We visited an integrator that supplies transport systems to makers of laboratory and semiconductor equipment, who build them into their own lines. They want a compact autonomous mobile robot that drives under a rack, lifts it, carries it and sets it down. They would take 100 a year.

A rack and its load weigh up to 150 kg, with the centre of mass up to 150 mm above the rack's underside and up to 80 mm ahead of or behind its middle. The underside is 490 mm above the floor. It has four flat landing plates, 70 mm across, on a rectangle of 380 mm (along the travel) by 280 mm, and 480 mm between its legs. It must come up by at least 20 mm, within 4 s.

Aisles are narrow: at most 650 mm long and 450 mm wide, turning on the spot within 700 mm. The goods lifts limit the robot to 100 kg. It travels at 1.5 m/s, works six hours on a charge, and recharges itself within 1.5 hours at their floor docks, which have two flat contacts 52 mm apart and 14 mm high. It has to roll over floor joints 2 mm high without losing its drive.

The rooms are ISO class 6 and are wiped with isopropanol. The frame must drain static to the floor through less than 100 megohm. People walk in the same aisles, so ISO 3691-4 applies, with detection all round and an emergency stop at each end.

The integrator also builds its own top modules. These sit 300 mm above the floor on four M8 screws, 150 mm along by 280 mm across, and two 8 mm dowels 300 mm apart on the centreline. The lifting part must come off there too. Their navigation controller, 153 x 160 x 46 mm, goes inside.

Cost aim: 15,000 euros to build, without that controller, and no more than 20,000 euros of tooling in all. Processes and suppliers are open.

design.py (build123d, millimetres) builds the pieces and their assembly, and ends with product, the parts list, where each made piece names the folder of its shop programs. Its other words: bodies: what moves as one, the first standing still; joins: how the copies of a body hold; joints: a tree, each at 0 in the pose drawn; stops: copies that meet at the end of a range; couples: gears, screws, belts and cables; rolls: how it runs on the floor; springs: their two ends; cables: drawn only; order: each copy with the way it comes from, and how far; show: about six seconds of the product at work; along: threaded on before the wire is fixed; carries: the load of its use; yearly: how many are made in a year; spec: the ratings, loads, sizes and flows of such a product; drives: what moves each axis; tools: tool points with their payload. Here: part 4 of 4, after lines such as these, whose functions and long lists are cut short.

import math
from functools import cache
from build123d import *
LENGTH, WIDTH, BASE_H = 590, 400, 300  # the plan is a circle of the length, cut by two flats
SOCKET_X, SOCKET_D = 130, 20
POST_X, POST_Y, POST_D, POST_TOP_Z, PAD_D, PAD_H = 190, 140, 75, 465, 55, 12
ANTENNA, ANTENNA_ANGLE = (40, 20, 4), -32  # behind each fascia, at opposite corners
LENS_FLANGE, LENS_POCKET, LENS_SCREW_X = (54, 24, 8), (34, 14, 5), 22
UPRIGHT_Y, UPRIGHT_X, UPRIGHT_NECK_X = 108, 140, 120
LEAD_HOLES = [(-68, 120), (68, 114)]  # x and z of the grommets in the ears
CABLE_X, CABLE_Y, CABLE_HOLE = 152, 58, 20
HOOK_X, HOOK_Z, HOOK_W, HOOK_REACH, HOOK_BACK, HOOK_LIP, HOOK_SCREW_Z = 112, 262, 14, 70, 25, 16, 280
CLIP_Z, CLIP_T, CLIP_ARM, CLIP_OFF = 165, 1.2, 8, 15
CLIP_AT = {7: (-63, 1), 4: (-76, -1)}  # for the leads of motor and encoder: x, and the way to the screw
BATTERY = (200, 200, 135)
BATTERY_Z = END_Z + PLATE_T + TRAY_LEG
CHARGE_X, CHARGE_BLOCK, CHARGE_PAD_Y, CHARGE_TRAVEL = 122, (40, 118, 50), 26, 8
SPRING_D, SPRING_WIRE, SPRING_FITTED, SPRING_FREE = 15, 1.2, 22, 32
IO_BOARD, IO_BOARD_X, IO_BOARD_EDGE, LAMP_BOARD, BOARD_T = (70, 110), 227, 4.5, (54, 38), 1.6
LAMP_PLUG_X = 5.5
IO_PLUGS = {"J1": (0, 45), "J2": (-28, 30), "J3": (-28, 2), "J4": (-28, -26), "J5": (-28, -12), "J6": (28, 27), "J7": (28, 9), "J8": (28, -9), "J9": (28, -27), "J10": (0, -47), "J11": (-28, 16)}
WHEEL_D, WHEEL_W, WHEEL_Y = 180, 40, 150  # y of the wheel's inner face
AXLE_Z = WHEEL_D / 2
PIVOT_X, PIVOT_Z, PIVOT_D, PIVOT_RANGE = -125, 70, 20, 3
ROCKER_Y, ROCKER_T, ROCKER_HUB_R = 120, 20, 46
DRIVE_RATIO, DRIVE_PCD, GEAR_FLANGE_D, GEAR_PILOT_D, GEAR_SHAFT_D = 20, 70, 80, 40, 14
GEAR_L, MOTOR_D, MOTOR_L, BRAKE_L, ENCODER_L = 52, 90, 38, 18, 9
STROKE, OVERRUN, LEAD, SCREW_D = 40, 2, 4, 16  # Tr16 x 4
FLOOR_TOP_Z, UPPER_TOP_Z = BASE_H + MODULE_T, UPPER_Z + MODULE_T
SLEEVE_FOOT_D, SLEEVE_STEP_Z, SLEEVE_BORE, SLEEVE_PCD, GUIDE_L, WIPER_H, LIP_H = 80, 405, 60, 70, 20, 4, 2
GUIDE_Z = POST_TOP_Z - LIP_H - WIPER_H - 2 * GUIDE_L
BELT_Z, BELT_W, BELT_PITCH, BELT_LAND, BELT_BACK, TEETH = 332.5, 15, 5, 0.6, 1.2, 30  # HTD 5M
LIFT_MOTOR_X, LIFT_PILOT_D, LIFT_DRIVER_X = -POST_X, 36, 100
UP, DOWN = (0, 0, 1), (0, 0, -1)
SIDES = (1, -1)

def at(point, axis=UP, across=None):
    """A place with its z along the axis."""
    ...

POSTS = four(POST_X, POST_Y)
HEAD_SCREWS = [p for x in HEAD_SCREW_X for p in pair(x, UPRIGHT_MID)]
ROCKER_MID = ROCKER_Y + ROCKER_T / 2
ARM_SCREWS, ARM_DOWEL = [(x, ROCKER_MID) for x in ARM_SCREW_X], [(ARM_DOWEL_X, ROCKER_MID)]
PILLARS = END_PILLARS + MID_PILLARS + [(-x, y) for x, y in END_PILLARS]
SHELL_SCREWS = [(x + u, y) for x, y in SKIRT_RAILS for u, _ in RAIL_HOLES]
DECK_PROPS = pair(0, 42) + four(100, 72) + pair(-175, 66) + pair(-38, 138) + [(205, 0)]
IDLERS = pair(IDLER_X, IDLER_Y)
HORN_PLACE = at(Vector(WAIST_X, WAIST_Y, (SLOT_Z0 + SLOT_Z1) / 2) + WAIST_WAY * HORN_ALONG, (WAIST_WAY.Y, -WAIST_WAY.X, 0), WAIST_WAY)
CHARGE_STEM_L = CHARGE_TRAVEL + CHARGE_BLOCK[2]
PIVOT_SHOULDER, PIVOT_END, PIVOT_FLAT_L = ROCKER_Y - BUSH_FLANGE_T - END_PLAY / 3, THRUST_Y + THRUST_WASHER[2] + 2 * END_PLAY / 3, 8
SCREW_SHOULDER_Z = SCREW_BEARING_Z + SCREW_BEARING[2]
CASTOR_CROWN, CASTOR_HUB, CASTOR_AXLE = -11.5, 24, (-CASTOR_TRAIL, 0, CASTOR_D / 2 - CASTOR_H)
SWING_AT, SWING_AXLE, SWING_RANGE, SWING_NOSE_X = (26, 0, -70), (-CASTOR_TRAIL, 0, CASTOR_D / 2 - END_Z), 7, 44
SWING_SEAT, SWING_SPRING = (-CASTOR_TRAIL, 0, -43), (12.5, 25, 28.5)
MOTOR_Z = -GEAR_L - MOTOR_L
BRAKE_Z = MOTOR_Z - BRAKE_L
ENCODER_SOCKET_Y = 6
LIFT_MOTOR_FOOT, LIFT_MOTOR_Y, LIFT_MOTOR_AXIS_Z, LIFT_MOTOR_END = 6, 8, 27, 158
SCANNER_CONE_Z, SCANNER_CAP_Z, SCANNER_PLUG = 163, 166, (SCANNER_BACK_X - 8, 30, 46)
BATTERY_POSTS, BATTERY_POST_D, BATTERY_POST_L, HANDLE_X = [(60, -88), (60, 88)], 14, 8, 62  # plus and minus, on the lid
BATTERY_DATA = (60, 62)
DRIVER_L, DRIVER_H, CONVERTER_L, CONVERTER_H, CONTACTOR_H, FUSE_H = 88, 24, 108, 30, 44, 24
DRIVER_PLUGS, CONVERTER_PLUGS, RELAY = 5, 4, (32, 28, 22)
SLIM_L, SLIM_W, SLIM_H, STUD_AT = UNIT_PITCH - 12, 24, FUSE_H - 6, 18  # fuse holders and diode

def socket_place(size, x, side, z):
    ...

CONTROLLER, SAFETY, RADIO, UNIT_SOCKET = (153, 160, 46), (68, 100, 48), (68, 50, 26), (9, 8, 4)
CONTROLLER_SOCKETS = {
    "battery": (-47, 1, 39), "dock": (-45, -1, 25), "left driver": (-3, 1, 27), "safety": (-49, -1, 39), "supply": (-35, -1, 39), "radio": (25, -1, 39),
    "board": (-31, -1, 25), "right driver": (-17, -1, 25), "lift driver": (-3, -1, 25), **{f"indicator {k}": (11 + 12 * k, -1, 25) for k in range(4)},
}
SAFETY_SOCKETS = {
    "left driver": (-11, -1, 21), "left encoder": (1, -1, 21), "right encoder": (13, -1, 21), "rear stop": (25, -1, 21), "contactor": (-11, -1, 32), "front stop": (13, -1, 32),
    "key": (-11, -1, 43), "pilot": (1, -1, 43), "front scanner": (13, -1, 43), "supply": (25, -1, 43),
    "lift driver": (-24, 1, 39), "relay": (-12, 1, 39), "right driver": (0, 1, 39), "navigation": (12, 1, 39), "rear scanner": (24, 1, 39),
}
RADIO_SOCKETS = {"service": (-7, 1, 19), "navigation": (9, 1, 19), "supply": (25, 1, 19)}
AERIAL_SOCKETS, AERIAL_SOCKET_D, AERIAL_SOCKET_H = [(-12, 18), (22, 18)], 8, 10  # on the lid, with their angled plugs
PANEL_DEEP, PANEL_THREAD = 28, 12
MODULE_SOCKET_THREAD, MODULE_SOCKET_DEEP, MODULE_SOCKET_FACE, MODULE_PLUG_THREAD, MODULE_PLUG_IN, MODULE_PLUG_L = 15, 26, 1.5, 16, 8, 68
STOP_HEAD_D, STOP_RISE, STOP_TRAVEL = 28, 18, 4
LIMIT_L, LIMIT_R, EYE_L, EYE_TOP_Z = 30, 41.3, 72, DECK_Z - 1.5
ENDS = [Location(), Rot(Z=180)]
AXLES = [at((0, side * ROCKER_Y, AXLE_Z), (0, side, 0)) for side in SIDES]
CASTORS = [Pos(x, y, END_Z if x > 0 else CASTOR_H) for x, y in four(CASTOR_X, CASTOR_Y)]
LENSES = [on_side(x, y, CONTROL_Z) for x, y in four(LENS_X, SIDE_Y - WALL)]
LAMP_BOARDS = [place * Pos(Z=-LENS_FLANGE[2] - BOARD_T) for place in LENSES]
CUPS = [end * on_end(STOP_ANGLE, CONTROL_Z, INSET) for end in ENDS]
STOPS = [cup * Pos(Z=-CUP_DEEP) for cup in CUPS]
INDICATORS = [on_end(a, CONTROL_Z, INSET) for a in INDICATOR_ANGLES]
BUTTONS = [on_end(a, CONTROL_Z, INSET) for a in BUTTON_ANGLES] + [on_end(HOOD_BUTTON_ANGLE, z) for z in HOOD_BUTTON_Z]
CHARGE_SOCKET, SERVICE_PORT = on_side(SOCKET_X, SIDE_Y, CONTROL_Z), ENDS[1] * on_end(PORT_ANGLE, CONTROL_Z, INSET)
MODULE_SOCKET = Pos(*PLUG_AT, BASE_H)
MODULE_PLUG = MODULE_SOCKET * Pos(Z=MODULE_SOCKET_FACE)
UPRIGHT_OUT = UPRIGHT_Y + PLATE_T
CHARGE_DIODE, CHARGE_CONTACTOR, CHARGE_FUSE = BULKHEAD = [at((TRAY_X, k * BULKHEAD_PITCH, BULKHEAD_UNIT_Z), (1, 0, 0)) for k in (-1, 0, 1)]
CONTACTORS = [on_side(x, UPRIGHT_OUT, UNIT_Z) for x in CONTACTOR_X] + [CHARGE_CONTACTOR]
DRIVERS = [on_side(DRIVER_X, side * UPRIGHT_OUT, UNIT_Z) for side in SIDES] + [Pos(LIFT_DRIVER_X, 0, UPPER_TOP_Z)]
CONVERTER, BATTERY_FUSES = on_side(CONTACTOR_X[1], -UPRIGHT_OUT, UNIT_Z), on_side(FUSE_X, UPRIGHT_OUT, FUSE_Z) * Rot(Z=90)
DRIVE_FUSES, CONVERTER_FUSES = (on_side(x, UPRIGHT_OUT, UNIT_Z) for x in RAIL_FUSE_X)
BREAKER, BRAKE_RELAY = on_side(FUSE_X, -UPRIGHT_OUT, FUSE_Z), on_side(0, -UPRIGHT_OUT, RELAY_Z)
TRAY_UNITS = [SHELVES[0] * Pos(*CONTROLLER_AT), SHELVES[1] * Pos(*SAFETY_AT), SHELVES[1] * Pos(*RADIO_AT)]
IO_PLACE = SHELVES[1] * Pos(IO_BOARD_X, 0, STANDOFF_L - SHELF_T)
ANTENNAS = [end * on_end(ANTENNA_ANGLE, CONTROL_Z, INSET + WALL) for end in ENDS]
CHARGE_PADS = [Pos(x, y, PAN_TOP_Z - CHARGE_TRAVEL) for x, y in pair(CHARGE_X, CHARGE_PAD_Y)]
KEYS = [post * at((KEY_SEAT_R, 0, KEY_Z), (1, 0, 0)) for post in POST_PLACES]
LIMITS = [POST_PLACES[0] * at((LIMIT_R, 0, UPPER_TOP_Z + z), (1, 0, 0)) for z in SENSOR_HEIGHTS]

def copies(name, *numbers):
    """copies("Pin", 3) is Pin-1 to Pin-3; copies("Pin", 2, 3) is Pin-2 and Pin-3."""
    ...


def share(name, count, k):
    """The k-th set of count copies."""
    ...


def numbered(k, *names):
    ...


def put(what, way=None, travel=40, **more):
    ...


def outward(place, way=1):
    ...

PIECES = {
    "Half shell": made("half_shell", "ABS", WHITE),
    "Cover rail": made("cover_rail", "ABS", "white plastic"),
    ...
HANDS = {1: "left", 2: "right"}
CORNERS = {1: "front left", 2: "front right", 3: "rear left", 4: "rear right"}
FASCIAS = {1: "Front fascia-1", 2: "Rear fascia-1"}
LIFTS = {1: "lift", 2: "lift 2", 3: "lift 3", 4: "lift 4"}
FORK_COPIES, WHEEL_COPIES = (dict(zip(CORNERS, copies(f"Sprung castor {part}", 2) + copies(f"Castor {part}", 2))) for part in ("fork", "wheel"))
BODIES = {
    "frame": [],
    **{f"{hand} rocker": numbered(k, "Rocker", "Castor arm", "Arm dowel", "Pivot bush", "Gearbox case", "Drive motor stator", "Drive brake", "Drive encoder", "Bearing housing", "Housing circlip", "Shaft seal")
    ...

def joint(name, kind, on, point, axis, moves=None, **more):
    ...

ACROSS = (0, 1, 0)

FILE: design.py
JOINTS = [
    # the floor holds each rocker, under its wheel and its castor
    *[joint(f"{hand} chassis joint", "hinge", "frame", (PIVOT_X, side * ROCKER_MID, PIVOT_Z), ACROSS, f"{hand} rocker", range=[-PIVOT_RANGE, PIVOT_RANGE], holds_by="load") for hand, side in zip(HANDS.values(), SIDES)],
    *[joint(f"{hand} wheel", "hinge", f"{hand} rocker", (0, side * (WHEEL_Y + WHEEL_W / 2), AXLE_Z), ACROSS) for hand, side in zip(HANDS.values(), SIDES)],
    *[joint(f"{hand} rotor", "hinge", f"{hand} rocker", (0, side * (ROCKER_Y + MOTOR_Z + MOTOR_L / 2), AXLE_Z), ACROSS) for hand, side in zip(HANDS.values(), SIDES)],
    *[joint(f"{corner} swivel", "hinge", "frame" if k <= 2 else f"{HANDS[k - 2]} rocker", CASTORS[k - 1].position, UP, f"{corner} fork") for k, corner in CORNERS.items()],
    *[joint(f"{hand} swing arm", "hinge", f"{CORNERS[k]} fork", CASTORS[k - 1].position + SWING_AT, ACROSS, range=[0, SWING_RANGE]) for k, hand in HANDS.items()],
    *[joint(f"{CORNERS[k]} castor wheel", "hinge", f"{hand} swing arm", CASTORS[k - 1].position + SWING_AXLE, ACROSS) for k, hand in HANDS.items()],
    *[joint(f"{CORNERS[k]} castor wheel", "hinge", f"{CORNERS[k]} fork", CASTORS[k - 1].position + CASTOR_AXLE, ACROSS) for k in (3, 4)],
    *[joint(LIFTS[k], "slide", "frame", (*POSTS[k - 1], GUIDE_Z + GUIDE_L), UP, f"{corner} plunger", range=[-OVERRUN, STROKE + OVERRUN]) for k, corner in CORNERS.items()],
    *[joint(f"{corner} screw", "hinge", "frame", (*POSTS[k - 1], SCREW_SHOULDER_Z), DOWN) for k, corner in CORNERS.items()],
    joint("lift motor", "hinge", "frame", (LIFT_MOTOR_X, 0, UPPER_TOP_Z), DOWN),
    *[joint(f"{hand} idler", "hinge", "frame", (*IDLERS[k - 1], BELT_Z), DOWN) for k, hand in HANDS.items()],
    *[joint(f"{hand} charging pad", "slide", "frame", CHARGE_PADS[k - 1].position, UP, range=[0, CHARGE_TRAVEL]) for k, hand in HANDS.items()],
    *[joint(f"stop head {k}", "slide", "frame", STOPS[k - 1].position, outward(STOPS[k - 1], -1), range=[0, STOP_TRAVEL]) for k in FASCIAS],
]

STOPS_MET = [
    *[{"joint": f"{hand} chassis joint", "at": -PIVOT_RANGE, "between": numbered(k, "Rocker", "Buffer")} for k, hand in HANDS.items()],
    *[{"joint": f"{hand} chassis joint", "at": PIVOT_RANGE, "between": [f"Castor arm-{k}", f"Buffer-{k + 2}"]} for k, hand in HANDS.items()],
    *[{"joint": f"{hand} swing arm", "at": end, "between": numbered(k, "Sprung castor arm", "Sprung castor fork")} for k, hand in HANDS.items() for end in (0, SWING_RANGE)],
    *[{"joint": LIFTS[k], "at": -OVERRUN, "between": [f"Plunger-{k}", "Upper plate-1"]} for k in CORNERS],
    *[{"joint": LIFTS[k], "at": STROKE + OVERRUN, "between": numbered(k, "Guide key", "Post sleeve")} for k in CORNERS],
    *[{"joint": f"{hand} charging pad", "at": end, "between": [f"{piece}-{k}", "Charging block-1"]} for k, hand in HANDS.items() for end, piece in ((0, "Pad washer"), (CHARGE_TRAVEL, "Charging pad"))],
]

COUPLES = [
    *[{"follows": f"{hand} rotor", "drive": f"{hand} wheel", "ratio": DRIVE_RATIO, "between": numbered(k, "Drive motor rotor", "Gearbox output"), "unit": True} for k, hand in HANDS.items()],
    {"follows": "front left screw", "drive": "lift", "ratio": 360 / LEAD, "between": ["Lift screw-1", "Lift nut-1"]},
    *[{"follows": f"{CORNERS[k]} screw", "drive": "front left screw", "between": [f"Pulley-{k}", "Pulley-1"], "belt": "Belt-1"} for k in (2, 3, 4)],
    {"follows": "lift motor", "drive": "front left screw", "between": ["Pulley-5", "Pulley-1"], "belt": "Belt-1"},
    # the idlers run on the belt's back
    *[{"follows": f"{hand} idler", "drive": "lift motor", "between": [f"Idler roller-{k}", "Pulley-5"], "belt": "Belt-1", "crossed": True} for k, hand in HANDS.items()],
    *[{"follows": LIFTS[k], "drive": f"{CORNERS[k]} screw", "ratio": LEAD / 360, "between": numbered(k, "Lift nut", "Lift screw")} for k in (2, 3, 4)],
]


def joins(how, firsts, seconds):
    """Each of the firsts with its share of the seconds."""
    return [[name, seconds[k * len(seconds) // len(firsts)], how] for k, name in enumerate(firsts)]


# The faces of the covers that are bonded are masked for painting, and solvent-welded bare.
JOINS = [
    *joins("press", copies("Foot dowel", 4), ["Upright-1", "Upright-2", "Upright-2", "Upright-1"]),
    *joins("press", copies("Head dowel", 2), copies("Upright", 2)),
    *joins("press", copies("Shell pin", 4) + copies("Module dowel", 2), ["Top plate-1"]),
    *joins("press", copies("Arm dowel", 2), copies("Rocker", 2)),
    *joins("press", copies("Block dowel", 2), copies("Pivot block", 2)),
    *joins("press", copies("Plate dowel", 2), ["Module floor-1"]),
    *joins("press", copies("Pivot bush", 2), copies("Rocker", 2)),
    *joins("press", copies("Wheel bearing inner ring", 4), copies("Wheel shaft", 2)),
    *joins("press", copies("Wheel bearing outer ring", 4), copies("Bearing housing", 2)),
    *joins("press", copies("Shaft seal", 2), copies("Bearing housing", 2)),
    *joins("overmould", copies("Tread", 2), copies("Wheel hub", 2)),
    *joins("press", copies("Clinch nut", 6) + copies("Tray leg", 4), ["Battery tray-1"]),
    *joins("press", copies("Terminal boot", 2), ["Battery-1"]),
    *joins("glue", copies("Foam pad", 2), ["Battery strap-1"]),
    *joins("press", copies("Board standoff", 4), ["Rear tray-1"]),
    *joins("press", copies("Sill insert", 8), copies("Sill", 2)),  # the inserts are knurled and set hot
    *joins("press", copies("Rail insert", 12), copies("Cover rail", 6)),  # likewise
    *[join for piece in ("Sill", "Soffit") for join in joins("glue", ["Front waist wall-1", "Rear waist wall-1"], copies(piece, 2))],
    ["Horn-1", "Front waist wall-1", "glue"],  # by the adhesive gasket on its flange
    *[join for piece, count in (("Soffit", 2), ("Lens", 4), ("Stop button cup", 2), ("Antenna", 2)) for join in joins("glue", copies(piece, count), list(FASCIAS.values()))],
    *joins("glue", copies("Stop button cup", 2), copies("Soffit", 2)),
    *joins("glue", copies("Cover rail", 2), ["Hood wall-1"]),
    *joins("glue", copies("Shell fork", 4) + copies("Cover rail", 3, 6), copies("Half shell", 2) * 2),
    *joins("snap", copies("Shell fork", 4), copies("Shell pin", 4)),
    ["Deck-1", "Hood wall-1", "glue"],
    *joins("press", copies("Screw bearing outer ring", 4), copies("Bearing cup", 4)),
    *joins("press", copies("Screw bearing inner ring", 4), copies("Lift screw", 4)),
    *joins("press", copies("Guide bush", 8), copies("Post sleeve", 4) * 2),
    *joins("press", copies("Wiper", 4), copies("Post sleeve", 4)),
    *joins("overmould", copies("Pad", 4), copies("Pad disc", 4)),
]


def group(name, *steps):
    return {"group": name, "steps": list(steps)}


def panel_steps(place, parts, nut):
    return [put(parts, outward(place)), put(nut, outward(place, -1), 30)]


def button_steps(n):
    return panel_steps(BUTTONS[n - 1], ["Key switch-1", "Power button-1", "Push button-1", "Push button-2"][n - 1], f"Push button nut-{n}")


def drive_steps(k):
    out, back = outward(AXLES[k - 1]), outward(AXLES[k - 1], -1)
    bearing = lambda n: put(numbered(n, "Wheel bearing outer ring", "Wheel bearing inner ring"), out, 50)
    return [
        group(f"wheel bearing {k}", put(f"Bearing housing-{k}"), bearing(2 * k - 1), put(f"Bearing spacer-{k}", out), bearing(2 * k), put(f"Housing circlip-{k}", out, 20),
              put(f"Shaft seal-{k}", out, 20), put(f"Wheel shaft-{k}", out, 60), put(f"Shaft circlip-{k}", back, 15)),
        group(f"gearmotor {k}", put(numbered(k, "Gearbox case", "Gearbox output", "Drive motor stator", "Drive motor rotor", "Drive brake", "Drive encoder")), put(f"Drive key-{k}", (1, 0, 0), 15)),
        group(f"drive {k}", put(f"Rocker-{k}"), put(f"Arm dowel-{k}", UP), put(f"Pivot bush-{k}", back), put(f"Castor arm-{k}", UP), put(share("Arm screw, thread lock", len(ARM_SCREWS), k), UP),
              put(numbered(k, "Castor plate", "Castor fork", "Castor wheel"), DOWN), put(share("Rear castor screw, thread lock", 4, k), DOWN),
              put(f"@wheel bearing {k}", out), put(f"@gearmotor {k}", back), put(share("Drive screw", 4, k), out, 50)),
        group(f"wheel {k}", put(f"Wheel hub-{k}"), put(f"Tread-{k}", out, 50)),
    ]


def end_steps(k):
    behind_it = (2 * k - 3, 0, 0)
    lamps = [step for n in (2 * k - 1, 2 * k) for way in [outward(LENSES[n - 1], -1)] for step in (put(f"Lens-{n}", way), put(f"Lamp board-{n}", way), put(share("Lamp board screw", 2, n), way))]
    stop = [put(f"Stop button cup-{k}", outward(CUPS[k - 1], -1)), *panel_steps(STOPS[k - 1], numbered(k, "Emergency stop button", "Emergency stop head"), f"Stop button nut-{k}")]
    if k == 1:
        lenses = ["Clear indicator lens-1", *copies("Red indicator lens", 2), "Clear indicator lens-2"]
        controls = [step for n, place in enumerate(INDICATORS, 1) for step in panel_steps(place, [f"Indicator-{n}", lenses[n - 1]], f"Indicator nut-{n}")]
        controls += [step for n in (1, 2) for step in button_steps(n)] + panel_steps(CHARGE_SOCKET, "Charging socket-1", "Socket nut-1")
        wall = [put("Front waist wall-1", UP), put("Horn-1", outward(HORN_PLACE, -1))]
        units = [put("Navigation controller-1", UP), put(copies("Controller screw, nylon patch", 4), DOWN)]
    else:
        controls, wall = panel_steps(SERVICE_PORT, "Service port-1", "Service port nut-1"), [put("Rear waist wall-1", UP)]
        units = [put(copies("Board standoff", 4), DOWN), put("IO board-1", UP), put(copies("IO board screw", 4), UP), put(["Safety controller-1", "Radio-1"], UP), put(copies("Controller screw, nylon patch", 5, 8), DOWN)]
    return [
        group(f"scanner {k}", put(numbered(k, "Safety scanner", "Scanner display")), put(f"Scanner bracket-{k}", behind_it), put(share("Scanner screw, thread lock", 4, k), behind_it)),
        group(f"fascia {k}", put(FASCIAS[k]), *lamps, *controls, *stop, put(f"Antenna-{k}", outward(ANTENNAS[k - 1], -1)), put(f"Soffit-{k}", DOWN)),
        group(f"nose {k}", put(f"Sill-{k}"), put(share("Sill insert", 4, k), DOWN), *wall, put(f"@fascia {k}", UP)),
        group(f"tray {k}", put("Front tray-1" if k == 1 else "Rear tray-1"), put(share("Tray standoff", 4, k), UP), put(share("Tray screw, thread lock", 4, k), DOWN), *units),
        group(f"shell {k}", put(f"Half shell-{k}"), put(share("Shell fork", 2, k), UP), put(share("Cover rail", 2, k + 1), DOWN), put(share("Rail insert", 4, k + 1), DOWN)),
    ]


def nose_steps(k):
    """For service, nose and scanner slide out together once their six screws are out."""
    return [put(f"@nose {k}", (3 - 2 * k, 0, 0), 200), put(share("Sill screw", 4, k), DOWN), put(f"@scanner {k}", DOWN, 170), put(share("Bracket screw, thread lock", 2, k), DOWN)]


def post_steps(k):
    return [
        group(f"cup {k}", put(f"Bearing cup-{k}"), put(numbered(k, "Screw bearing outer ring", "Screw bearing inner ring"), UP), put(f"Cup circlip-{k}", UP, 15)),
        group(f"screw {k}", put(f"Lift screw-{k}"), put(f"Pulley key-{k}", (1, 0, 0), 15), put(f"Pulley-{k}", DOWN, 60), put(f"Pulley set screw, thread lock-{k}", (1, 0, 0)), put(f"Pulley spacer-{k}", DOWN, 25)),
        group(f"sleeve {k}", put(f"Post sleeve-{k}"), *[put(name, DOWN, 120) for name in (f"Wiper-{k}", f"Guide bush-{k + 4}", f"Guide bush-{k}", f"Bush ring-{k}")]),
        group(f"pad {k}", put(f"Pad disc-{k}"), put(f"Pad-{k}", UP)),
        group(f"plunger {k}", put(f"Plunger-{k}"), put(f"Lift nut-{k}", DOWN, 60), put(share("Nut screw", 3, k), DOWN), put(f"@pad {k}", UP)),
    ]


def wheel_steps(k, way):
    guard = [put(share("Guard spacer", 2, k), way), put(f"Wheel guard-{k}", way, 60), put(share("Guard screw, thread lock", 2, k), way)]
    return [*guard, put(f"@wheel {k}", way, 50), put(share("Wheel screw, thread lock", 6, k), way)]


def front_castor(k):
    return put(numbered(k, *[f"Sprung castor {part}" for part in ("plate", "fork", "arm", "spring", "wheel")]), DOWN)


def both_sides(name, *numbers):
    return [put(copies(name, *numbers)[::2], LEFT), put(copies(name, *numbers)[1::2], RIGHT)]


LEFT, RIGHT, AHEAD, ASTERN = (0, 1, 0), (0, -1, 0), (1, 0, 0), (-1, 0, 0)
ORDER = [
    put("End plate-1"), put("Upright-1", UP), put("Upright-2", UP), put("End plate-2", ASTERN),
    put(copies("Foot dowel", 4), DOWN), put(copies("Foot screw, thread lock", 8), DOWN), put(copies("Buffer", 4), DOWN), put(copies("Head dowel", 2), UP),
    put(copies("Frame grommet", 4), UP, 20), *both_sides("Frame grommet", 5, 8), *[put(copies(name, 4), UP) for name in ("Soffit sleeve", "Soffit washer", "Soffit screw")],
    front_castor(1), front_castor(2), put(copies("Front castor screw, thread lock", 8), DOWN),
    *[step for k in HANDS for step in (group(f"block {k}", put(f"Pivot block-{k}"), put(f"Block dowel-{k}", UP)), put(f"@block {k}", DOWN))],
    put("Pivot axle-1", LEFT, 2 * PIVOT_END + 10), put(copies("Block screw, thread lock", 4), UP), put(copies("Pivot set screw, thread lock", 2), DOWN),
    group("battery tray", put("Battery tray-1"), put(copies("Clinch nut", 6), ASTERN), put(copies("Tray leg", 4), UP),
          put(["Charge diode-1", "Contactor-3", "Charge fuse-1"], AHEAD), put(copies("Unit screw, thread lock", 23, 28), AHEAD)),
    put("@battery tray", UP, 170), put(copies("Battery tray screw, thread lock", 4), DOWN),
    # each drive is raised beside the axle's end, and pushed onto it
    *drive_steps(1), *drive_steps(2), *[put(f"@drive {k}", path=[[0, 25 * side, 0], [0, 0, -150]]) for k, side in zip(HANDS, SIDES)],
    *both_sides("Thrust washer", 2), *both_sides("Axle cap", 2), *both_sides("Axle screw, thread lock", 2),
    *both_sides("Cable hook", 4), *both_sides("Hook screw", 4), *both_sides("Clip spacer", 4), *both_sides("Motor lead clip", 2), *both_sides("Encoder lead clip", 2), *both_sides("Clip screw", 4),
    put([*copies("Contactor", 2), "Motor driver-1", "Battery fuse block-1", "Converter fuse block-1", "Drive fuse block-1"], LEFT), put(copies("Unit screw, thread lock", 12), LEFT),
    put(["Battery breaker-1", "Brake relay-1", "Converter-1", "Motor driver-2"], RIGHT), put(copies("Unit screw, thread lock", 13, 20), RIGHT),
    *end_steps(1), *end_steps(2),
    group("top", put("Top plate-1"), put(copies("Shell pin", 4), DOWN), put(copies("Module dowel", 2), UP), *panel_steps(MODULE_SOCKET, "Module socket-1", "Socket nut-2"),
          put("@tray 1", DOWN), put("@tray 2", DOWN), put(copies("Standoff screw, thread lock", 8), UP)),
    put("@top", UP, 80), put(copies("Top plate screw, thread lock", len(HEAD_SCREWS)), UP),
    *nose_steps(1), *nose_steps(2),
    group("battery", put("Battery-1"), put(copies("Battery screw, thread lock", 4), DOWN), put(copies("Terminal boot", 2), UP, 15)),
    group("strap", put("Battery strap-1"), put(copies("Foam pad", 2), DOWN)),
    put("@battery", UP, 170), put("@strap", UP, 60), put(copies("Strap screw, thread lock", 2), UP),
    *[step for k in CORNERS for step in post_steps(k)],
    group("load sensor", put("Load sensor-1"), put("Load sensor nut-1", DOWN)),
    group("lift drive", put("Upper plate-1"), *[put(f"@sleeve {k}", UP) for k in CORNERS], put(copies("Sleeve screw", 16), DOWN),
          put(["Lift gearmotor-1", "Lift gearmotor shaft-1"], UP, 60), put(copies("Gearmotor screw", 4), UP),
          put("Pulley key-5", AHEAD, 15), put("Pulley-5", DOWN), put("Pulley washer-1", DOWN, 15), put("Pulley screw, thread lock-1", DOWN, 20), put("Pulley set screw, thread lock-5", AHEAD),
          put("Motor driver-3", UP), put(copies("Unit screw, thread lock", 21, 22), UP), put("@load sensor", UP)),
    group("module", put("Module floor-1"), put(copies("Plate dowel", 2), UP), *[put(f"@cup {k}", UP) for k in CORNERS], put(copies("Cup screw", 12), UP),
          *[put(f"@screw {k}", UP) for k in CORNERS], put(copies("End washer", 4), DOWN, 15), put(copies("End screw", 4), DOWN, 20), put(copies("Module spacer", 8), UP),
          put("Belt-1", UP, 130),
          put("@lift drive", UP, 140), put(copies("Spacer screw", 8), UP, 60),
          *[step for k in CORNERS for step in (put(f"@plunger {k}", UP, 130), put(f"Guide key-{k}", outward(KEYS[k - 1]), 20), put(f"Key screw-{k}", outward(KEYS[k - 1]), 25))],
          # With the belt still slack, each screw is turned by its end screw until its plunger stands on the upper plate; the idlers then
          # tension the belt, and the pads stay level within one tooth, 0.13.
          *[put(numbered(k, "Idler axle", "Idler roller"), ASTERN, 130) for k in HANDS], put(copies("Idler washer", 2), UP), put(copies("Idler screw", 2), UP),
          put("Sensor block-1", UP, 60), put(copies("Sensor block screw", 2), UP, 65), put(copies("Limit sensor", 2), outward(LIMITS[0]), 25), put(copies("Limit sensor nut", 2), outward(LIMITS[0]), 25),
          *[put(copies(name, len(DECK_PROPS)), UP) for name in ("Deck standoff", "Deck buffer")]),
    put("@module", UP), put(copies("Module washer", 4), UP, 70), put(copies("Module screw", 4), UP, 70), put("Module plug-1", UP, 70),
    group("hood", put("Hood wall-1"), put("Deck-1", UP), put(copies("Cover rail", 2), DOWN), put(copies("Rail insert", 4), DOWN),
          *[step for n in (3, 4) for step in button_steps(n)]),
    put("@hood", UP, 190), put(copies("Hood screw", 4), DOWN),
    *wheel_steps(1, LEFT), *wheel_steps(2, RIGHT),
    group("pan", put("Belly pan-1"), put("Charging block-1", UP), put(copies("Charging block screw", 4), DOWN), put(copies("Pad spring", 2), DOWN), put(copies("Charging pad", 2), DOWN, 90),
          *[put(copies(name, 2), UP) for name in ("Pad washer", "Pad terminal", "Pad nut")]),
    put(copies("Pan standoff", len(PILLARS)), DOWN), put("@pan", DOWN, 90), put(copies("Pan screw, thread lock", len(PILLARS)), DOWN),
    put("@shell 1", AHEAD, 310), put("@shell 2", ASTERN, 310),  # behind them lie breaker, fuses, wheels and the hood's screws
    put(copies("Shell screw, nylon patch", len(SHELL_SCREWS)), DOWN, 15),  # in service a flat spanner reaches them under the skirt
]

# Supply rails
#   Each of the three rails has a fuse block of its own; only their minus bars are linked.
#   BATTERY  25.6 V from the pack through the 60 A breaker, which also isolates it: 35 A while charging, 50 A at the drives' peak; 10 mm2.
#            Battery fuse block: 25 A for the touch-proof side socket, for charging by hand (2.5 mm2), and 2 A for the power button,
#            whose latching changeover feeds the main contactor's coil when on, and the brake release when off.
#   CHARGE   35 A from the right pad through the blocking diode (2 W), the charge contactor and a bolted 50 A fuse to BATTERY; 6 mm2.
#            The diode keeps the pack's voltage off the pads whatever the contactor does.
#   SWITCHED 25.6 V behind the main contactor. Converter fuse block: 10 A for the converter.
#   DRIVE    25.6 V behind the drive contactor. Drive fuse block: 20 A for each wheel driver (10 A rated, 25 A for seconds; 1.5 mm2),
#            and 15 A for the lift driver (9 A rated).
#   LOGIC    24 V, 6 A from the converter to the IO board, which fuses navigation, safety, radio and each scanner (3 A in all).
#            The three CAN cables carry it on to the drivers' logic, so that encoders and sensors stay alive in every stop.
# Red and black leads have one core. All others are sheathed and carry their own return to a minus bar or the board.
# The battery's case and the frame carry no current. Its management board tells the navigation controller charge, current and heat by CAN.
# Wheel motors: wheel drivers, by the motor cables. Hall sensors and one A/B output of each encoder: its driver; the other A/B output:
#   the safety controller's speed monitor, by a cable of its own.
# Brakes (0.35 A each; they close without current): LOGIC through both channels of the brake relay, which the safety controller holds.
#   While the relay is off, its rest contacts join the coils to the brake release, which is dead whenever the robot is switched on.
# Brake release, for pushing: the power button's off contact, the third contact of the front stop button, both poles of the key switch,
#   and the third contact of the rear stop button, in series. Letting go of the key or striking a stop button applies the brakes.
# Key switch: it springs back from both sides. Left resets the safety controller; right, while it is held, releases the brakes.
# Lift motor, its Hall sensors and encoder, limit sensors, load sensor and hood buttons: lift driver, which the module plug feeds and commands.
# Lamps, horn and the charge contactor's coil: transistors of the IO board, commanded by the navigation controller. It closes that
#   contactor only while its sense lead, fused at the lug, finds the dock's voltage on the pads' side of the diode.
# Indicators: navigation controller. Antennas: the radio, each by a coaxial lead.
# Both stop buttons, both scanners (two channels each), the key switch and the side socket's pilot: safety controller, each by its own cable.
#   Its outputs hold the torque inputs of all three drivers, the brake relay and the drive contactor, each by its own cable.
#   A scanner brakes the motors at 1 m/s2, then drops torque and brakes; stop buttons, key and pilot also open the drive contactor.
#   Only the scans for navigation go on to the navigation controller.
# There is no fan: drivers, converter and diode give their heat to the plates that carry them.
# The battery's leads under the hatch's rim, and the side socket's lead behind the wheel guard's edge, run in woven polyester sleeves
#   0.5 thick, which aren't drawn.
def cable(d, colour, start, *via, end, on="frame"):
    """start and end: (point, way out of the terminal). The start moves with the body that on names."""
    points = [Vector(start[0])]
    for point in map(Vector, (*via, end[0])):
        run = point - points[-1]
        points += [points[-1] + run.normalized() * 30, point - run.normalized() * 30, point] if run.length > 150 else [point]  # long runs are tied straight
    steps = [b - a for a, b in zip(points, points[1:])]
    ways = [Vector(start[1]), *((a / a.dot(a) + b / b.dot(b)).normalized() for a, b in zip(steps, steps[1:])), -Vector(end[1])]  # along the circle through three points
    return {"d": d, "finish": f"{colour} plastic", "through": [["frame" if k else on, [round(v, 1) for v in p], [round(v, 3) for v in way]] for k, (p, way) in enumerate(zip(points, ways))]}


def terminal(place, point, way=UP):
    spot = place * at(point, way)
    return spot.position, outward(spot)


def plug(place, length, high, count, k, angled=False):
    """The k-th of the plugs of a driver or the converter; an angled one leads down the fins."""
    x = (k - (count + 1) / 2) * length / count
    return terminal(place, (x, 8, high + 5), (0, -1, 0)) if angled else terminal(place, (x, 14, high + 8))


def lane(k, *ends, tier=0):
    """Where the k-th lead lies in the hooks at the front (1) or rear (-1), on the left (k > 0) or right; it is tied there."""
    return [(end * HOOK_X + way * HOOK_W / 2, math.copysign(UPRIGHT_OUT + abs(k) * LANE_PITCH, k), HOOK_Z + 5 + 6 * tier) for end, way in ends]


def clipped(d, side):
    return [(CLIP_AT[d][0], side * (UPRIGHT_OUT + CLIP_OFF + CLIP_T + d / 2), CLIP_Z + z) for z in (-6, 6)]


def through(x, y, off, *heights):
    """Through a grommet of an end plate, so far off its middle."""
    return [(x * CABLE_X + off[0], y * CABLE_Y + off[1], z) for z in heights]


def outboard(k, side, off):
    """Out through the grommet in an upright's rear (0) or front (1) ear."""
    x, z = LEAD_HOLES[k]
    return [(x + off[0], side * y, z + off[1]) for y in (UPRIGHT_Y, UPRIGHT_OUT)]


def unit_socket(k, size, sockets):
    return lambda name: terminal(TRAY_UNITS[k] * socket_place(size, *sockets[name]), (0, 0, UNIT_SOCKET[2]))


LANE_PITCH = 8
navigation, safety, radio = unit_socket(0, CONTROLLER, CONTROLLER_SOCKETS), unit_socket(1, SAFETY, SAFETY_SOCKETS), unit_socket(2, RADIO, RADIO_SOCKETS)

driver = lambda n, k, angled=False: plug(DRIVERS[n - 1], DRIVER_L, DRIVER_H, DRIVER_PLUGS, k, angled)
converter = lambda k, angled=False: plug(CONVERTER, CONVERTER_L, CONVERTER_H, CONVERTER_PLUGS, k, angled)
lug = lambda n, side, way: ((CONTACTORS[n - 1] * Pos(0, 9 * side, CONTACTOR_H + 4)).position + Vector(way) * 4, way)
coil = lambda n, side=1: terminal(CONTACTORS[n - 1], (0, 17.5 * side, 26), (0, side, 0))
stud = lambda unit, end, way: ((unit * Pos(0, STUD_AT * end, FUSE_H - 3)).position + Vector(way) * 4, way)
post = lambda unit, end: terminal(unit, (0, STUD_AT * end, FUSE_H))
branch = lambda block, k: terminal(block, (8 * k, -SLIM_L / 2, 14 - 3 * abs(k)), (0, -1, 0))
aerial = lambda k, way: ((TRAY_UNITS[2] * Pos(*AERIAL_SOCKETS[k], RADIO[2] + AERIAL_SOCKET_H - 3)).position + Vector(way) * AERIAL_SOCKET_D / 2, way)
breaker = lambda x: terminal(BREAKER, (x, 18, 12), (0, 1, 0))
relay = lambda side, y: terminal(BRAKE_RELAY, (side * RELAY[0] / 2, y, 15), (side, 0, 0))
battery = lambda k: ((BATTERY_POSTS[k][0] + BATTERY_POST_D / 2, BATTERY_POSTS[k][1], BATTERY_Z + BATTERY[2] + 5), AHEAD)
battery_data = ((BATTERY_DATA[0] + 6, BATTERY_DATA[1], BATTERY_Z + BATTERY[2] + 5), AHEAD)
board = lambda name: terminal(IO_PLACE, (*IO_PLUGS[name], BOARD_T + 7))
lamp = lambda n, side: terminal(LAMP_BOARDS[n - 1], (side * LAMP_PLUG_X, LAMP_BOARD[1] - LENS_FLANGE[1] / 2, BOARD_T + 3), (0, 1, 0))
back_of = lambda place, deep=PANEL_DEEP, off=0: terminal(place, (off, 0, -deep), DOWN)
module = lambda way: terminal(MODULE_SOCKET, tuple(Vector(way) * (SOCKET_D / 2 - 1) + (0, 0, 4 - MODULE_SOCKET_DEEP)), way)
scanner = lambda k: terminal(ENDS[k - 1], SCANNER_PLUG, ASTERN)
pad = lambda k: terminal(CHARGE_PADS[k - 1], (-6, 0, CHARGE_STEM_L + 2), ASTERN)
motor = lambda side: ((-MOTOR_D / 2 - 8, side * (ROCKER_Y + MOTOR_Z + MOTOR_L / 2), AXLE_Z), ASTERN)
encoder = lambda side, k: ((-26, side * (ROCKER_Y + BRAKE_Z - ENCODER_L / 2), AXLE_Z + k * ENCODER_SOCKET_Y), ASTERN)
brake = lambda side: ((34, side * (ROCKER_Y + BRAKE_Z + BRAKE_L / 2), AXLE_Z), AHEAD)
lift_case = lambda point, way: terminal(Pos(LIFT_MOTOR_X, 0, UPPER_TOP_Z), point, way)
ROCKERS = {1: "left rocker", -1: "right rocker"}

CABLES = [
    # battery, breaker, fuses and contactors
    cable(6, "red", battery(0), (104, -94, 284), (127, -106, 256), (122, -123, 214), end=breaker(2)),
    cable(6, "red", breaker(14), (127, -117, 205), (135, -101, 211), (143, -63, 215), (141, 14, 212), end=stud(CHARGE_FUSE, 1, RIGHT)),
    cable(6, "red", stud(CHARGE_FUSE, 1, LEFT), (136, 67, 209), (132, 135, 213), (119, 159, 211), end=lug(1, -1, AHEAD)),
    cable(6, "red", lug(1, -1, DOWN), (103, 146, 165), end=stud(BATTERY_FUSES, 1, (-0.36, 0.48, 0.8))),
    cable(6, "black", battery(1), (111, 95, 281), (126, 105, 265), (120, 126, 226), (101, 137, 203), (81, 142, 181), end=stud(BATTERY_FUSES, -1, UP)),
    cable(6, "black", stud(BATTERY_FUSES, -1, (-0.8, 0, 0.6)), (40, 130, 179), end=stud(DRIVE_FUSES, -1, (0.6, 0, -0.8))),
    cable(4, "black", stud(DRIVE_FUSES, -1, ASTERN), end=stud(CONVERTER_FUSES, -1, AHEAD)),
    cable(3, "violet", battery_data, (95, 77, 286), (112, 101, 275), (128, 105, 276), end=navigation("battery")),
    cable(6, "red", lug(1, 1, (-0.96, 0, -0.28)), end=lug(2, -1, (0.96, 0, 0.28))),
    cable(4, "red", lug(1, 1, UP), (25, 168, 255), end=post(CONVERTER_FUSES, 1)),
    cable(6, "red", lug(2, 1, ASTERN), (30, 162, 238), end=post(DRIVE_FUSES, 1)),
    cable(3.5, "white", branch(BATTERY_FUSES, 1), (41, 133, 197), (66, 163, 193), (80, 155, 190), end=coil(1, -1)),
    cable(3.5, "white", back_of(BUTTONS[1], off=3), (209, 115, 211), (160, 134, 250), *lane(4, (1, 1), (1, -1)), end=coil(1)),
    # charging; the pads' leads have a loop for their travel
    cable(5, "red", pad(2), (99, -32, 83), (98, -51, 93), (113, -63, 96), (133, -65, 96), *through(1, -1, (0, 0), 114, 126), (148, -56, 137), end=stud(CHARGE_DIODE, -1, DOWN), on="right charging pad"),
    cable(5, "red", post(CHARGE_DIODE, 1), (143, -44, 208), end=lug(3, 1, RIGHT)),
    cable(5, "red", lug(3, -1, LEFT), (143, 44, 172), end=post(CHARGE_FUSE, -1)),
    cable(5, "black", pad(1), (93, 30, 87), (71, 80, 113), *outboard(1, 1, (0, 3.6)), (70, 136, 130), end=stud(BATTERY_FUSES, -1, DOWN), on="left charging pad"),
    cable(3, "white", stud(CHARGE_DIODE, -1, RIGHT), (141, -83, 198), (144, -102, 252), end=navigation("dock")),
    cable(7, "orange", back_of(CHARGE_SOCKET, off=3), (98, 128, 201), (70, 132, 205), (46, 136, 192), (45, 137, 166), end=branch(BATTERY_FUSES, 0)),
    cable(3, "yellow", back_of(CHARGE_SOCKET, off=-5), (141, 145, 216), (146, 143, 250), *lane(5, (1, 1), (1, -1), tier=1), (0, 157, 281), *lane(5, (-1, 1), (-1, -1), tier=1), (-148, 129, 276), end=safety("pilot")),
    # drive supply; the leads pass behind the wheel guards
    cable(6.5, "orange", branch(DRIVE_FUSES, 1), (12, 128, 167), (-18, 123, 148), (-49, 128, 181), (-44, 145, 200), end=driver(1, 1, True)),
    cable(6.5, "orange", branch(DRIVE_FUSES, 0), (26, 136, 177), (67, 122, 111), *outboard(1, 1, (0, -3.4))[::-1], (61, 90, 110), (51, -54, 112), *outboard(1, -1, (0, -3.8))[:1], (71, -119, 112), (71, -130, 118), (51, -137, 156), (39, -127, 173), (-21, -148, 213), end=driver(2, 5, True)),
    cable(5, "orange", branch(DRIVE_FUSES, -1), (47, 122, 175), (114, 130, 184), (136, 93, 188), (138, 45, 163), (127, -14, 147), (126, -51, 157), (141, -87, 194), (148, -107, 228), *lane(-1, (1, 1), (1, -1)), (65, -134, 273), end=module(AHEAD)),
    cable(4, "orange", branch(CONVERTER_FUSES, 0), (-74, 132, 179), (-120, 123, 186), (-135, 48, 189), (-134, -52, 188), (-123, -121, 189), (-32, -153, 197), (14, -154, 203), end=converter(3, True)),
    # wheel motors, encoders and brakes; each lead has a loop between its rocker and the frame
    *[cable(7, "orange", motor(s), (-78, s * 62, 105), (-75, s * 80, 119), *outboard(0, s, (3, 0))[:1], (-65, s * 118, 121), (-64, s * 137, 141), *clipped(7, s), (-48, s * 149, 214), end=driver(n, k, True), on=ROCKERS[s]) for n, s, k in ((1, 1, 2), (2, -1, 4))],
    *[cable(4, "green", encoder(s, 1), (-60, s * 20, 103), (-84, s * 56, 112), (-77, s * 92, 120), *outboard(0, s, (-4.5, 0)), (-74, s * 132, 129), *clipped(4, s), (-66, s * 148, 208), end=driver(n, 3, True), on=ROCKERS[s]) for n, s in ((1, 1), (2, -1))],
    cable(4, "green", encoder(1, -1), (-62, 13, 84), (-110, 36, 86), (-139, 53, 100), *through(-1, 1, (3, 0), 114, 180), (-148, 106, 216), (-149, 111, 238), (-150, 99, 253), end=safety("left encoder"), on="left rocker"),
    cable(4, "green", encoder(-1, -1), (-62, -3, 85), (-114, 22, 83), (-145, 49, 95), *through(-1, 1, (-3, 0), 114, 180), (-158, 105, 217), (-160, 111, 233), (-162, 103, 251), end=safety("right encoder"), on="right rocker"),
    cable(3, "white", brake(1), (58, -31, 102), (61, -55, 108), *outboard(1, -1, (-3, 3.5)), (26, -133, 155), end=relay(1, -9), on="left rocker"),
    cable(3, "white", brake(-1), (60, -31, 95), (74, -67, 110), *outboard(1, -1, (3, 3.5)), (60, -138, 129), (45, -141, 154), (38, -138, 163), end=relay(1, 9), on="right rocker"),
    # safety circuit
    cable(4, "yellow", safety("left driver"), (-149, 133, 259), (-125, 182, 249), end=driver(1, 5)),
    cable(4, "yellow", safety("right driver"), (-151, -106, 266), (-146, -144, 262), (-115, -175, 247), end=driver(2, 1)),
    cable(4, "yellow", safety("lift driver"), (-136, -68, 276), (-139, -109, 271), *lane(-1, (-1, -1), (-1, 1)), (-49, -131, 276), (-8, -138, 278), end=module(ASTERN)),
    cable(4, "yellow", safety("relay"), (-145, -77, 267), (-138, -103, 252), (-122, -122, 208), (-92, -128, 159), (-27, -133, 156), end=relay(-1, -9)),
    cable(4, "yellow", safety("contactor"), (-133, 125, 270), *lane(2, (-1, -1), (-1, 1)), (43, 144, 267), end=coil(2)),
    cable(3, "yellow", back_of(STOPS[1], 30), (-204, -62, 203), (-188, 40, 191), (-185, 110, 217), (-180, 112, 237), (-175, 98, 253), end=safety("rear stop")),
    cable(3, "yellow", back_of(STOPS[0], 30), (209, 85, 208), (167, 128, 233), (142, 151, 257), *lane(5, (1, 1), (-1, -1)), (-152, 133, 267), end=safety("front stop")),
    cable(3, "yellow", back_of(BUTTONS[0]), (227, 62, 208), (192, 95, 226), (157, 136, 260), *lane(4, (1, 1), (1, -1), tier=1), (0, 149, 281), *lane(4, (-1, 1), (-1, -1), tier=1), (-140, 127, 276), end=safety("key")),
    # brake release
    cable(3, "white", back_of(BUTTONS[1], off=-3), (220, 113, 205), (211, 103, 205), (216, 90, 205), end=back_of(STOPS[0], 30, 4)),
    cable(3, "white", back_of(STOPS[0], 30, -4), (217, 72, 198), (222, 56, 190), (226, 54, 190), end=back_of(BUTTONS[0], off=4)),
    cable(3, "white", back_of(BUTTONS[0], off=-4), (230, 28, 208), (162, -90, 225), (126, -145, 262), *lane(-3, (1, 1), (-1, -1), tier=1), (-136, -144, 264), (-195, -105, 223), end=back_of(STOPS[1], 30, 4)),
    cable(3, "white", back_of(STOPS[1], 30, -4), (-225, -79, 202), (-109, -130, 184), (-55, -133, 177), end=relay(-1, 9)),
    # scanners and antennas
    cable(3, "black", back_of(ANTENNAS[0], ANTENNA[2]), (182, -150, 237), *lane(-5, (1, 1), (-1, -1), tier=1), (-134, -113, 273), end=aerial(0, RIGHT)),
    cable(3, "black", back_of(ANTENNAS[1], ANTENNA[2]), (-213, 102, 251), (-198, 39, 261), (-188, -15, 265), end=aerial(1, LEFT)),
    cable(5, "grey", scanner(2), (-147, -31, 63), *through(-1, -1, (-2, 0), 104, 180), (-171, -90, 216), (-175, -108, 242), (-175, -96, 272), end=safety("rear scanner")),
    cable(5, "grey", scanner(1), (153, 30, 55), *through(1, 1, (2, 0), 104, 180), (165, 96, 214), (155, 150, 256), *lane(6, (1, 1), (1, -1), tier=1), (0, 166, 281), *lane(6, (-1, 1), (-1, -1), tier=1), (-155, 137, 276), end=safety("front scanner")),
    # logic supply, commands and data
    cable(4, "orange", converter(1), (0, -180, 243), (-67, -171, 262), *lane(-5, (-1, 1), (-1, -1)), (-169, -135, 265), (-212, -79, 284), end=board("J1")),
    cable(3, "grey", board("J2"), (-194, -63, 284), (-168, -117, 279), *lane(-3, (-1, -1), (1, 1)), (146, -120, 271), end=navigation("supply")),
    cable(3, "grey", board("J3"), (-209, 11, 276), (-212, 94, 282), (-189, 104, 280), end=safety("supply")),
    cable(3, "grey", board("J11"), (-202, -28, 276), (-200, -96, 276), (-186, -103, 263), end=radio("supply")),
    cable(3, "grey", board("J4"), (-199, 46, 281), (-178, 126, 271), *lane(6, (-1, -1), (1, 1)), (156, 142, 251), (164, 108, 230), (155, 74, 200), *through(1, 1, (-3, 0), 170, 104), (152, 45, 58), end=scanner(1)),
    cable(3, "grey", board("J5"), (-204, -6, 277), (-206, -92, 268), (-188, -107, 239), (-158, -76, 195), *through(-1, -1, (3, 0), 170, 104), (-152, -47, 55), end=scanner(2)),
    cable(4, "blue", navigation("safety"), (134, -121, 270), *lane(-2, (1, 1), (-1, -1)), (-152, -111, 270), end=safety("navigation")),
    cable(4, "grey", navigation("board"), (151, -123, 263), *lane(-4, (1, 1), (-1, -1)), (-218, -93, 275), (-228, 9, 281), end=board("J10")),
    cable(4, "violet", navigation("right driver"), (158, -136, 263), *lane(-5, (1, 1), (1, -1)), (29, -179, 260), (-55, -188, 247), (-74, -171, 241), end=driver(2, 2)),
    cable(4, "violet", navigation("left driver"), (162, 129, 265), *lane(3, (1, 1), (1, -1)), (43, 161, 262), (-37, 191, 251), (-73, 172, 241), end=driver(1, 4)),
    cable(4, "violet", navigation("lift driver"), (164, -146, 263), *lane(-6, (1, 1), (1, -1)), (64, -174, 273), (34, -169, 277), end=module(RIGHT)),
    cable(4, "blue", navigation("radio"), (181, -149, 269), *lane(-7, (1, 1), (-1, -1)), (-154, -140, 259), end=radio("navigation")),
    cable(4, "blue", back_of(SERVICE_PORT), (-225, 54, 205), (-174, -30, 202), (-146, -111, 219), (-144, -114, 230), (-142, -105, 248), end=radio("service")),
    # lamps, horn, the charge contactor's coil and the front panel
    cable(3.5, "white", board("J6"), (-242, -52, 280), (-208, -128, 277), (-185, -180, 255), end=lamp(4, -1)),
    cable(3.5, "white", lamp(4, 1), (-154, -185, 259), *lane(-8, (-1, -1), (1, 1)), (158, -186, 256), end=lamp(2, -1)),
    cable(3.5, "white", board("J7"), (-244, 37, 281), (-208, 128, 277), (-185, 180, 254), end=lamp(3, 1)),
    cable(3.5, "white", lamp(3, -1), (-156, 185, 258), *lane(8, (-1, -1), (1, 1)), (154, 185, 259), end=lamp(1, 1)),
    cable(3.5, "white", board("J8"), (-206, 77, 268), (-170, 126, 263), *lane(7, (-1, -1), (-1, 1)), (30, 179, 250), (53, 178, 218), (80, 160, 178), (87, 156, 170), end=terminal(HORN_PLACE, (15, 0, -16), DOWN)),
    cable(3.5, "white", board("J9"), (-197, 78, 262), (-187, 84, 261), *lane(1, (-1, -1), (1, 1)), (138, 98, 228), (139, 77, 225), (139, 63, 225), end=coil(3)),
    *[cable(3.5, "white", back_of(place, 20), (238 + 4 * k, place.position.Y - 14, 200 + 4 * k), (200 + 12 * k, -100, 215), (200 + 12 * k, -110, 240), (200 + 12 * k, -98, 257), end=navigation(f"indicator {k}")) for k, place in enumerate(INDICATORS)],
    # lift module; the loops of the hood's leads let it rise 250, where a hand reaches their plug
    cable(7, "orange", terminal(MODULE_PLUG, (0, 0, MODULE_PLUG_L)), (30, -127, 396), (49, -85, 401), (61, -45, 389), end=driver(3, 1, True)),
    cable(5, "orange", lift_case((132, LIFT_MOTOR_Y - 26, LIFT_MOTOR_AXIS_Z), RIGHT), (-43, -54, 379), (22, -71, 376), (69, -40, 380), end=driver(3, 2, True)),
    cable(3, "green", lift_case((LIFT_MOTOR_END, LIFT_MOTOR_Y, LIFT_MOTOR_AXIS_Z), AHEAD), (1, 10, 386), (65, 14, 404), end=driver(3, 3)),
    cable(3, "grey", terminal(Location(), (0, 0, EYE_TOP_Z - EYE_L), DOWN), (7, 22, 313), (26, 67, 330), (41, 71, 367), (88, 22, 404), end=driver(3, 4)),
    cable(3, "grey", terminal(LIMITS[0], (0, 0, LIMIT_L)), (129, 62, 384), (130, 24, 403), end=driver(3, 4)),
    cable(3, "grey", terminal(LIMITS[1], (0, 0, LIMIT_L)), (121, 62, 404), (116, 27, 401), end=driver(3, 4)),
    cable(3.5, "white", back_of(BUTTONS[2]), (239, 40, 354), (234, 1, 360), (222, -59, 360), (191, -70, 373), (166, -40, 393), (140, 13, 397), end=driver(3, 5)),
    cable(3.5, "white", back_of(BUTTONS[3]), (237, 43, 373), (229, 0, 378), (220, -59, 382), (187, -78, 387), (143, -36, 399), (135, 2, 402), end=driver(3, 5)),
]

PAYLOAD_KG, WHEEL_SPEED, LIFT_SPEED = 150, 960, 13
product = {
    "name": "Compact autonomous mobile robot for cleanrooms, with four-post lift module",
    "yearly": 100,
    "pieces": PIECES,
    "bodies": BODIES,
    "joins": JOINS,
    "joints": JOINTS,
    "stops": STOPS_MET,
    "couples": COUPLES,
    "springs": [
        *[{"copy": f"Pad spring-{k}", "from": ["frame", list(CHARGE_PADS[k - 1].position + (0, 0, SPRING_FITTED))], "to": [f"{hand} charging pad", list(CHARGE_PADS[k - 1].position)]} for k, hand in HANDS.items()],
        *[{"copy": f"Sprung castor spring-{k}", "from": [f"{CORNERS[k]} fork", list(seat + (0, 0, SWING_SPRING[2]))], "to": [f"{hand} swing arm", list(seat)]}
          for k, hand in HANDS.items() for seat in [CASTORS[k - 1].position + SWING_SEAT]],
    ],
    "drives": [
        *[{"joint": f"{hand} wheel", "by": numbered(k, "Drive motor stator", "Drive motor rotor"), "rated": 8, "peak": 20, "speed": WHEEL_SPEED, "brake": True} for k, hand in HANDS.items()],
        {"joint": "lift", "by": ["Lift gearmotor-1", "Lift gearmotor shaft-1"], "rated": 1700, "peak": 2500, "speed": LIFT_SPEED},  # for all four posts, which the belt keeps in step
    ],
    "tools": [{"on": f"Pad-{k}", "at": [*POSTS[k - 1], POST_TOP_Z + PAD_H], "payload_kg": PAYLOAD_KG / 4} for k in CORNERS],
    "carries": [{"on": copies("Pad", 4), "newtons": round(PAYLOAD_KG * 9.81)}],
    "rolls": {"along": [1, 0, 0], "wheels": [[f"{hand} wheel", f"Tread-{k}"] for k, hand in HANDS.items()] + [[f"{corner} castor wheel", WHEEL_COPIES[k]] for k, corner in CORNERS.items()]},
    "cables": CABLES,
    "order": ORDER,
    "show": [
        {"move": {"roll": 500}, "seconds": 1.5},
        {"light": True, "seconds": 0.4},
        {"move": {"lift": STROKE}, "seconds": 1.5},
        {"move": {"roll": 0}, "seconds": 1.5},
        {"move": {"lift": 0}, "seconds": 1.5},
    ],
    "spec": {"size": [LENGTH, WIDTH, POST_TOP_Z + PAD_H], "grams": 90000, "volts": 25.6, "watts": 135, "run_hours": 6},  # 70 kg of base and 20 kg of module; the watts are an estimate of a shift's mean
}
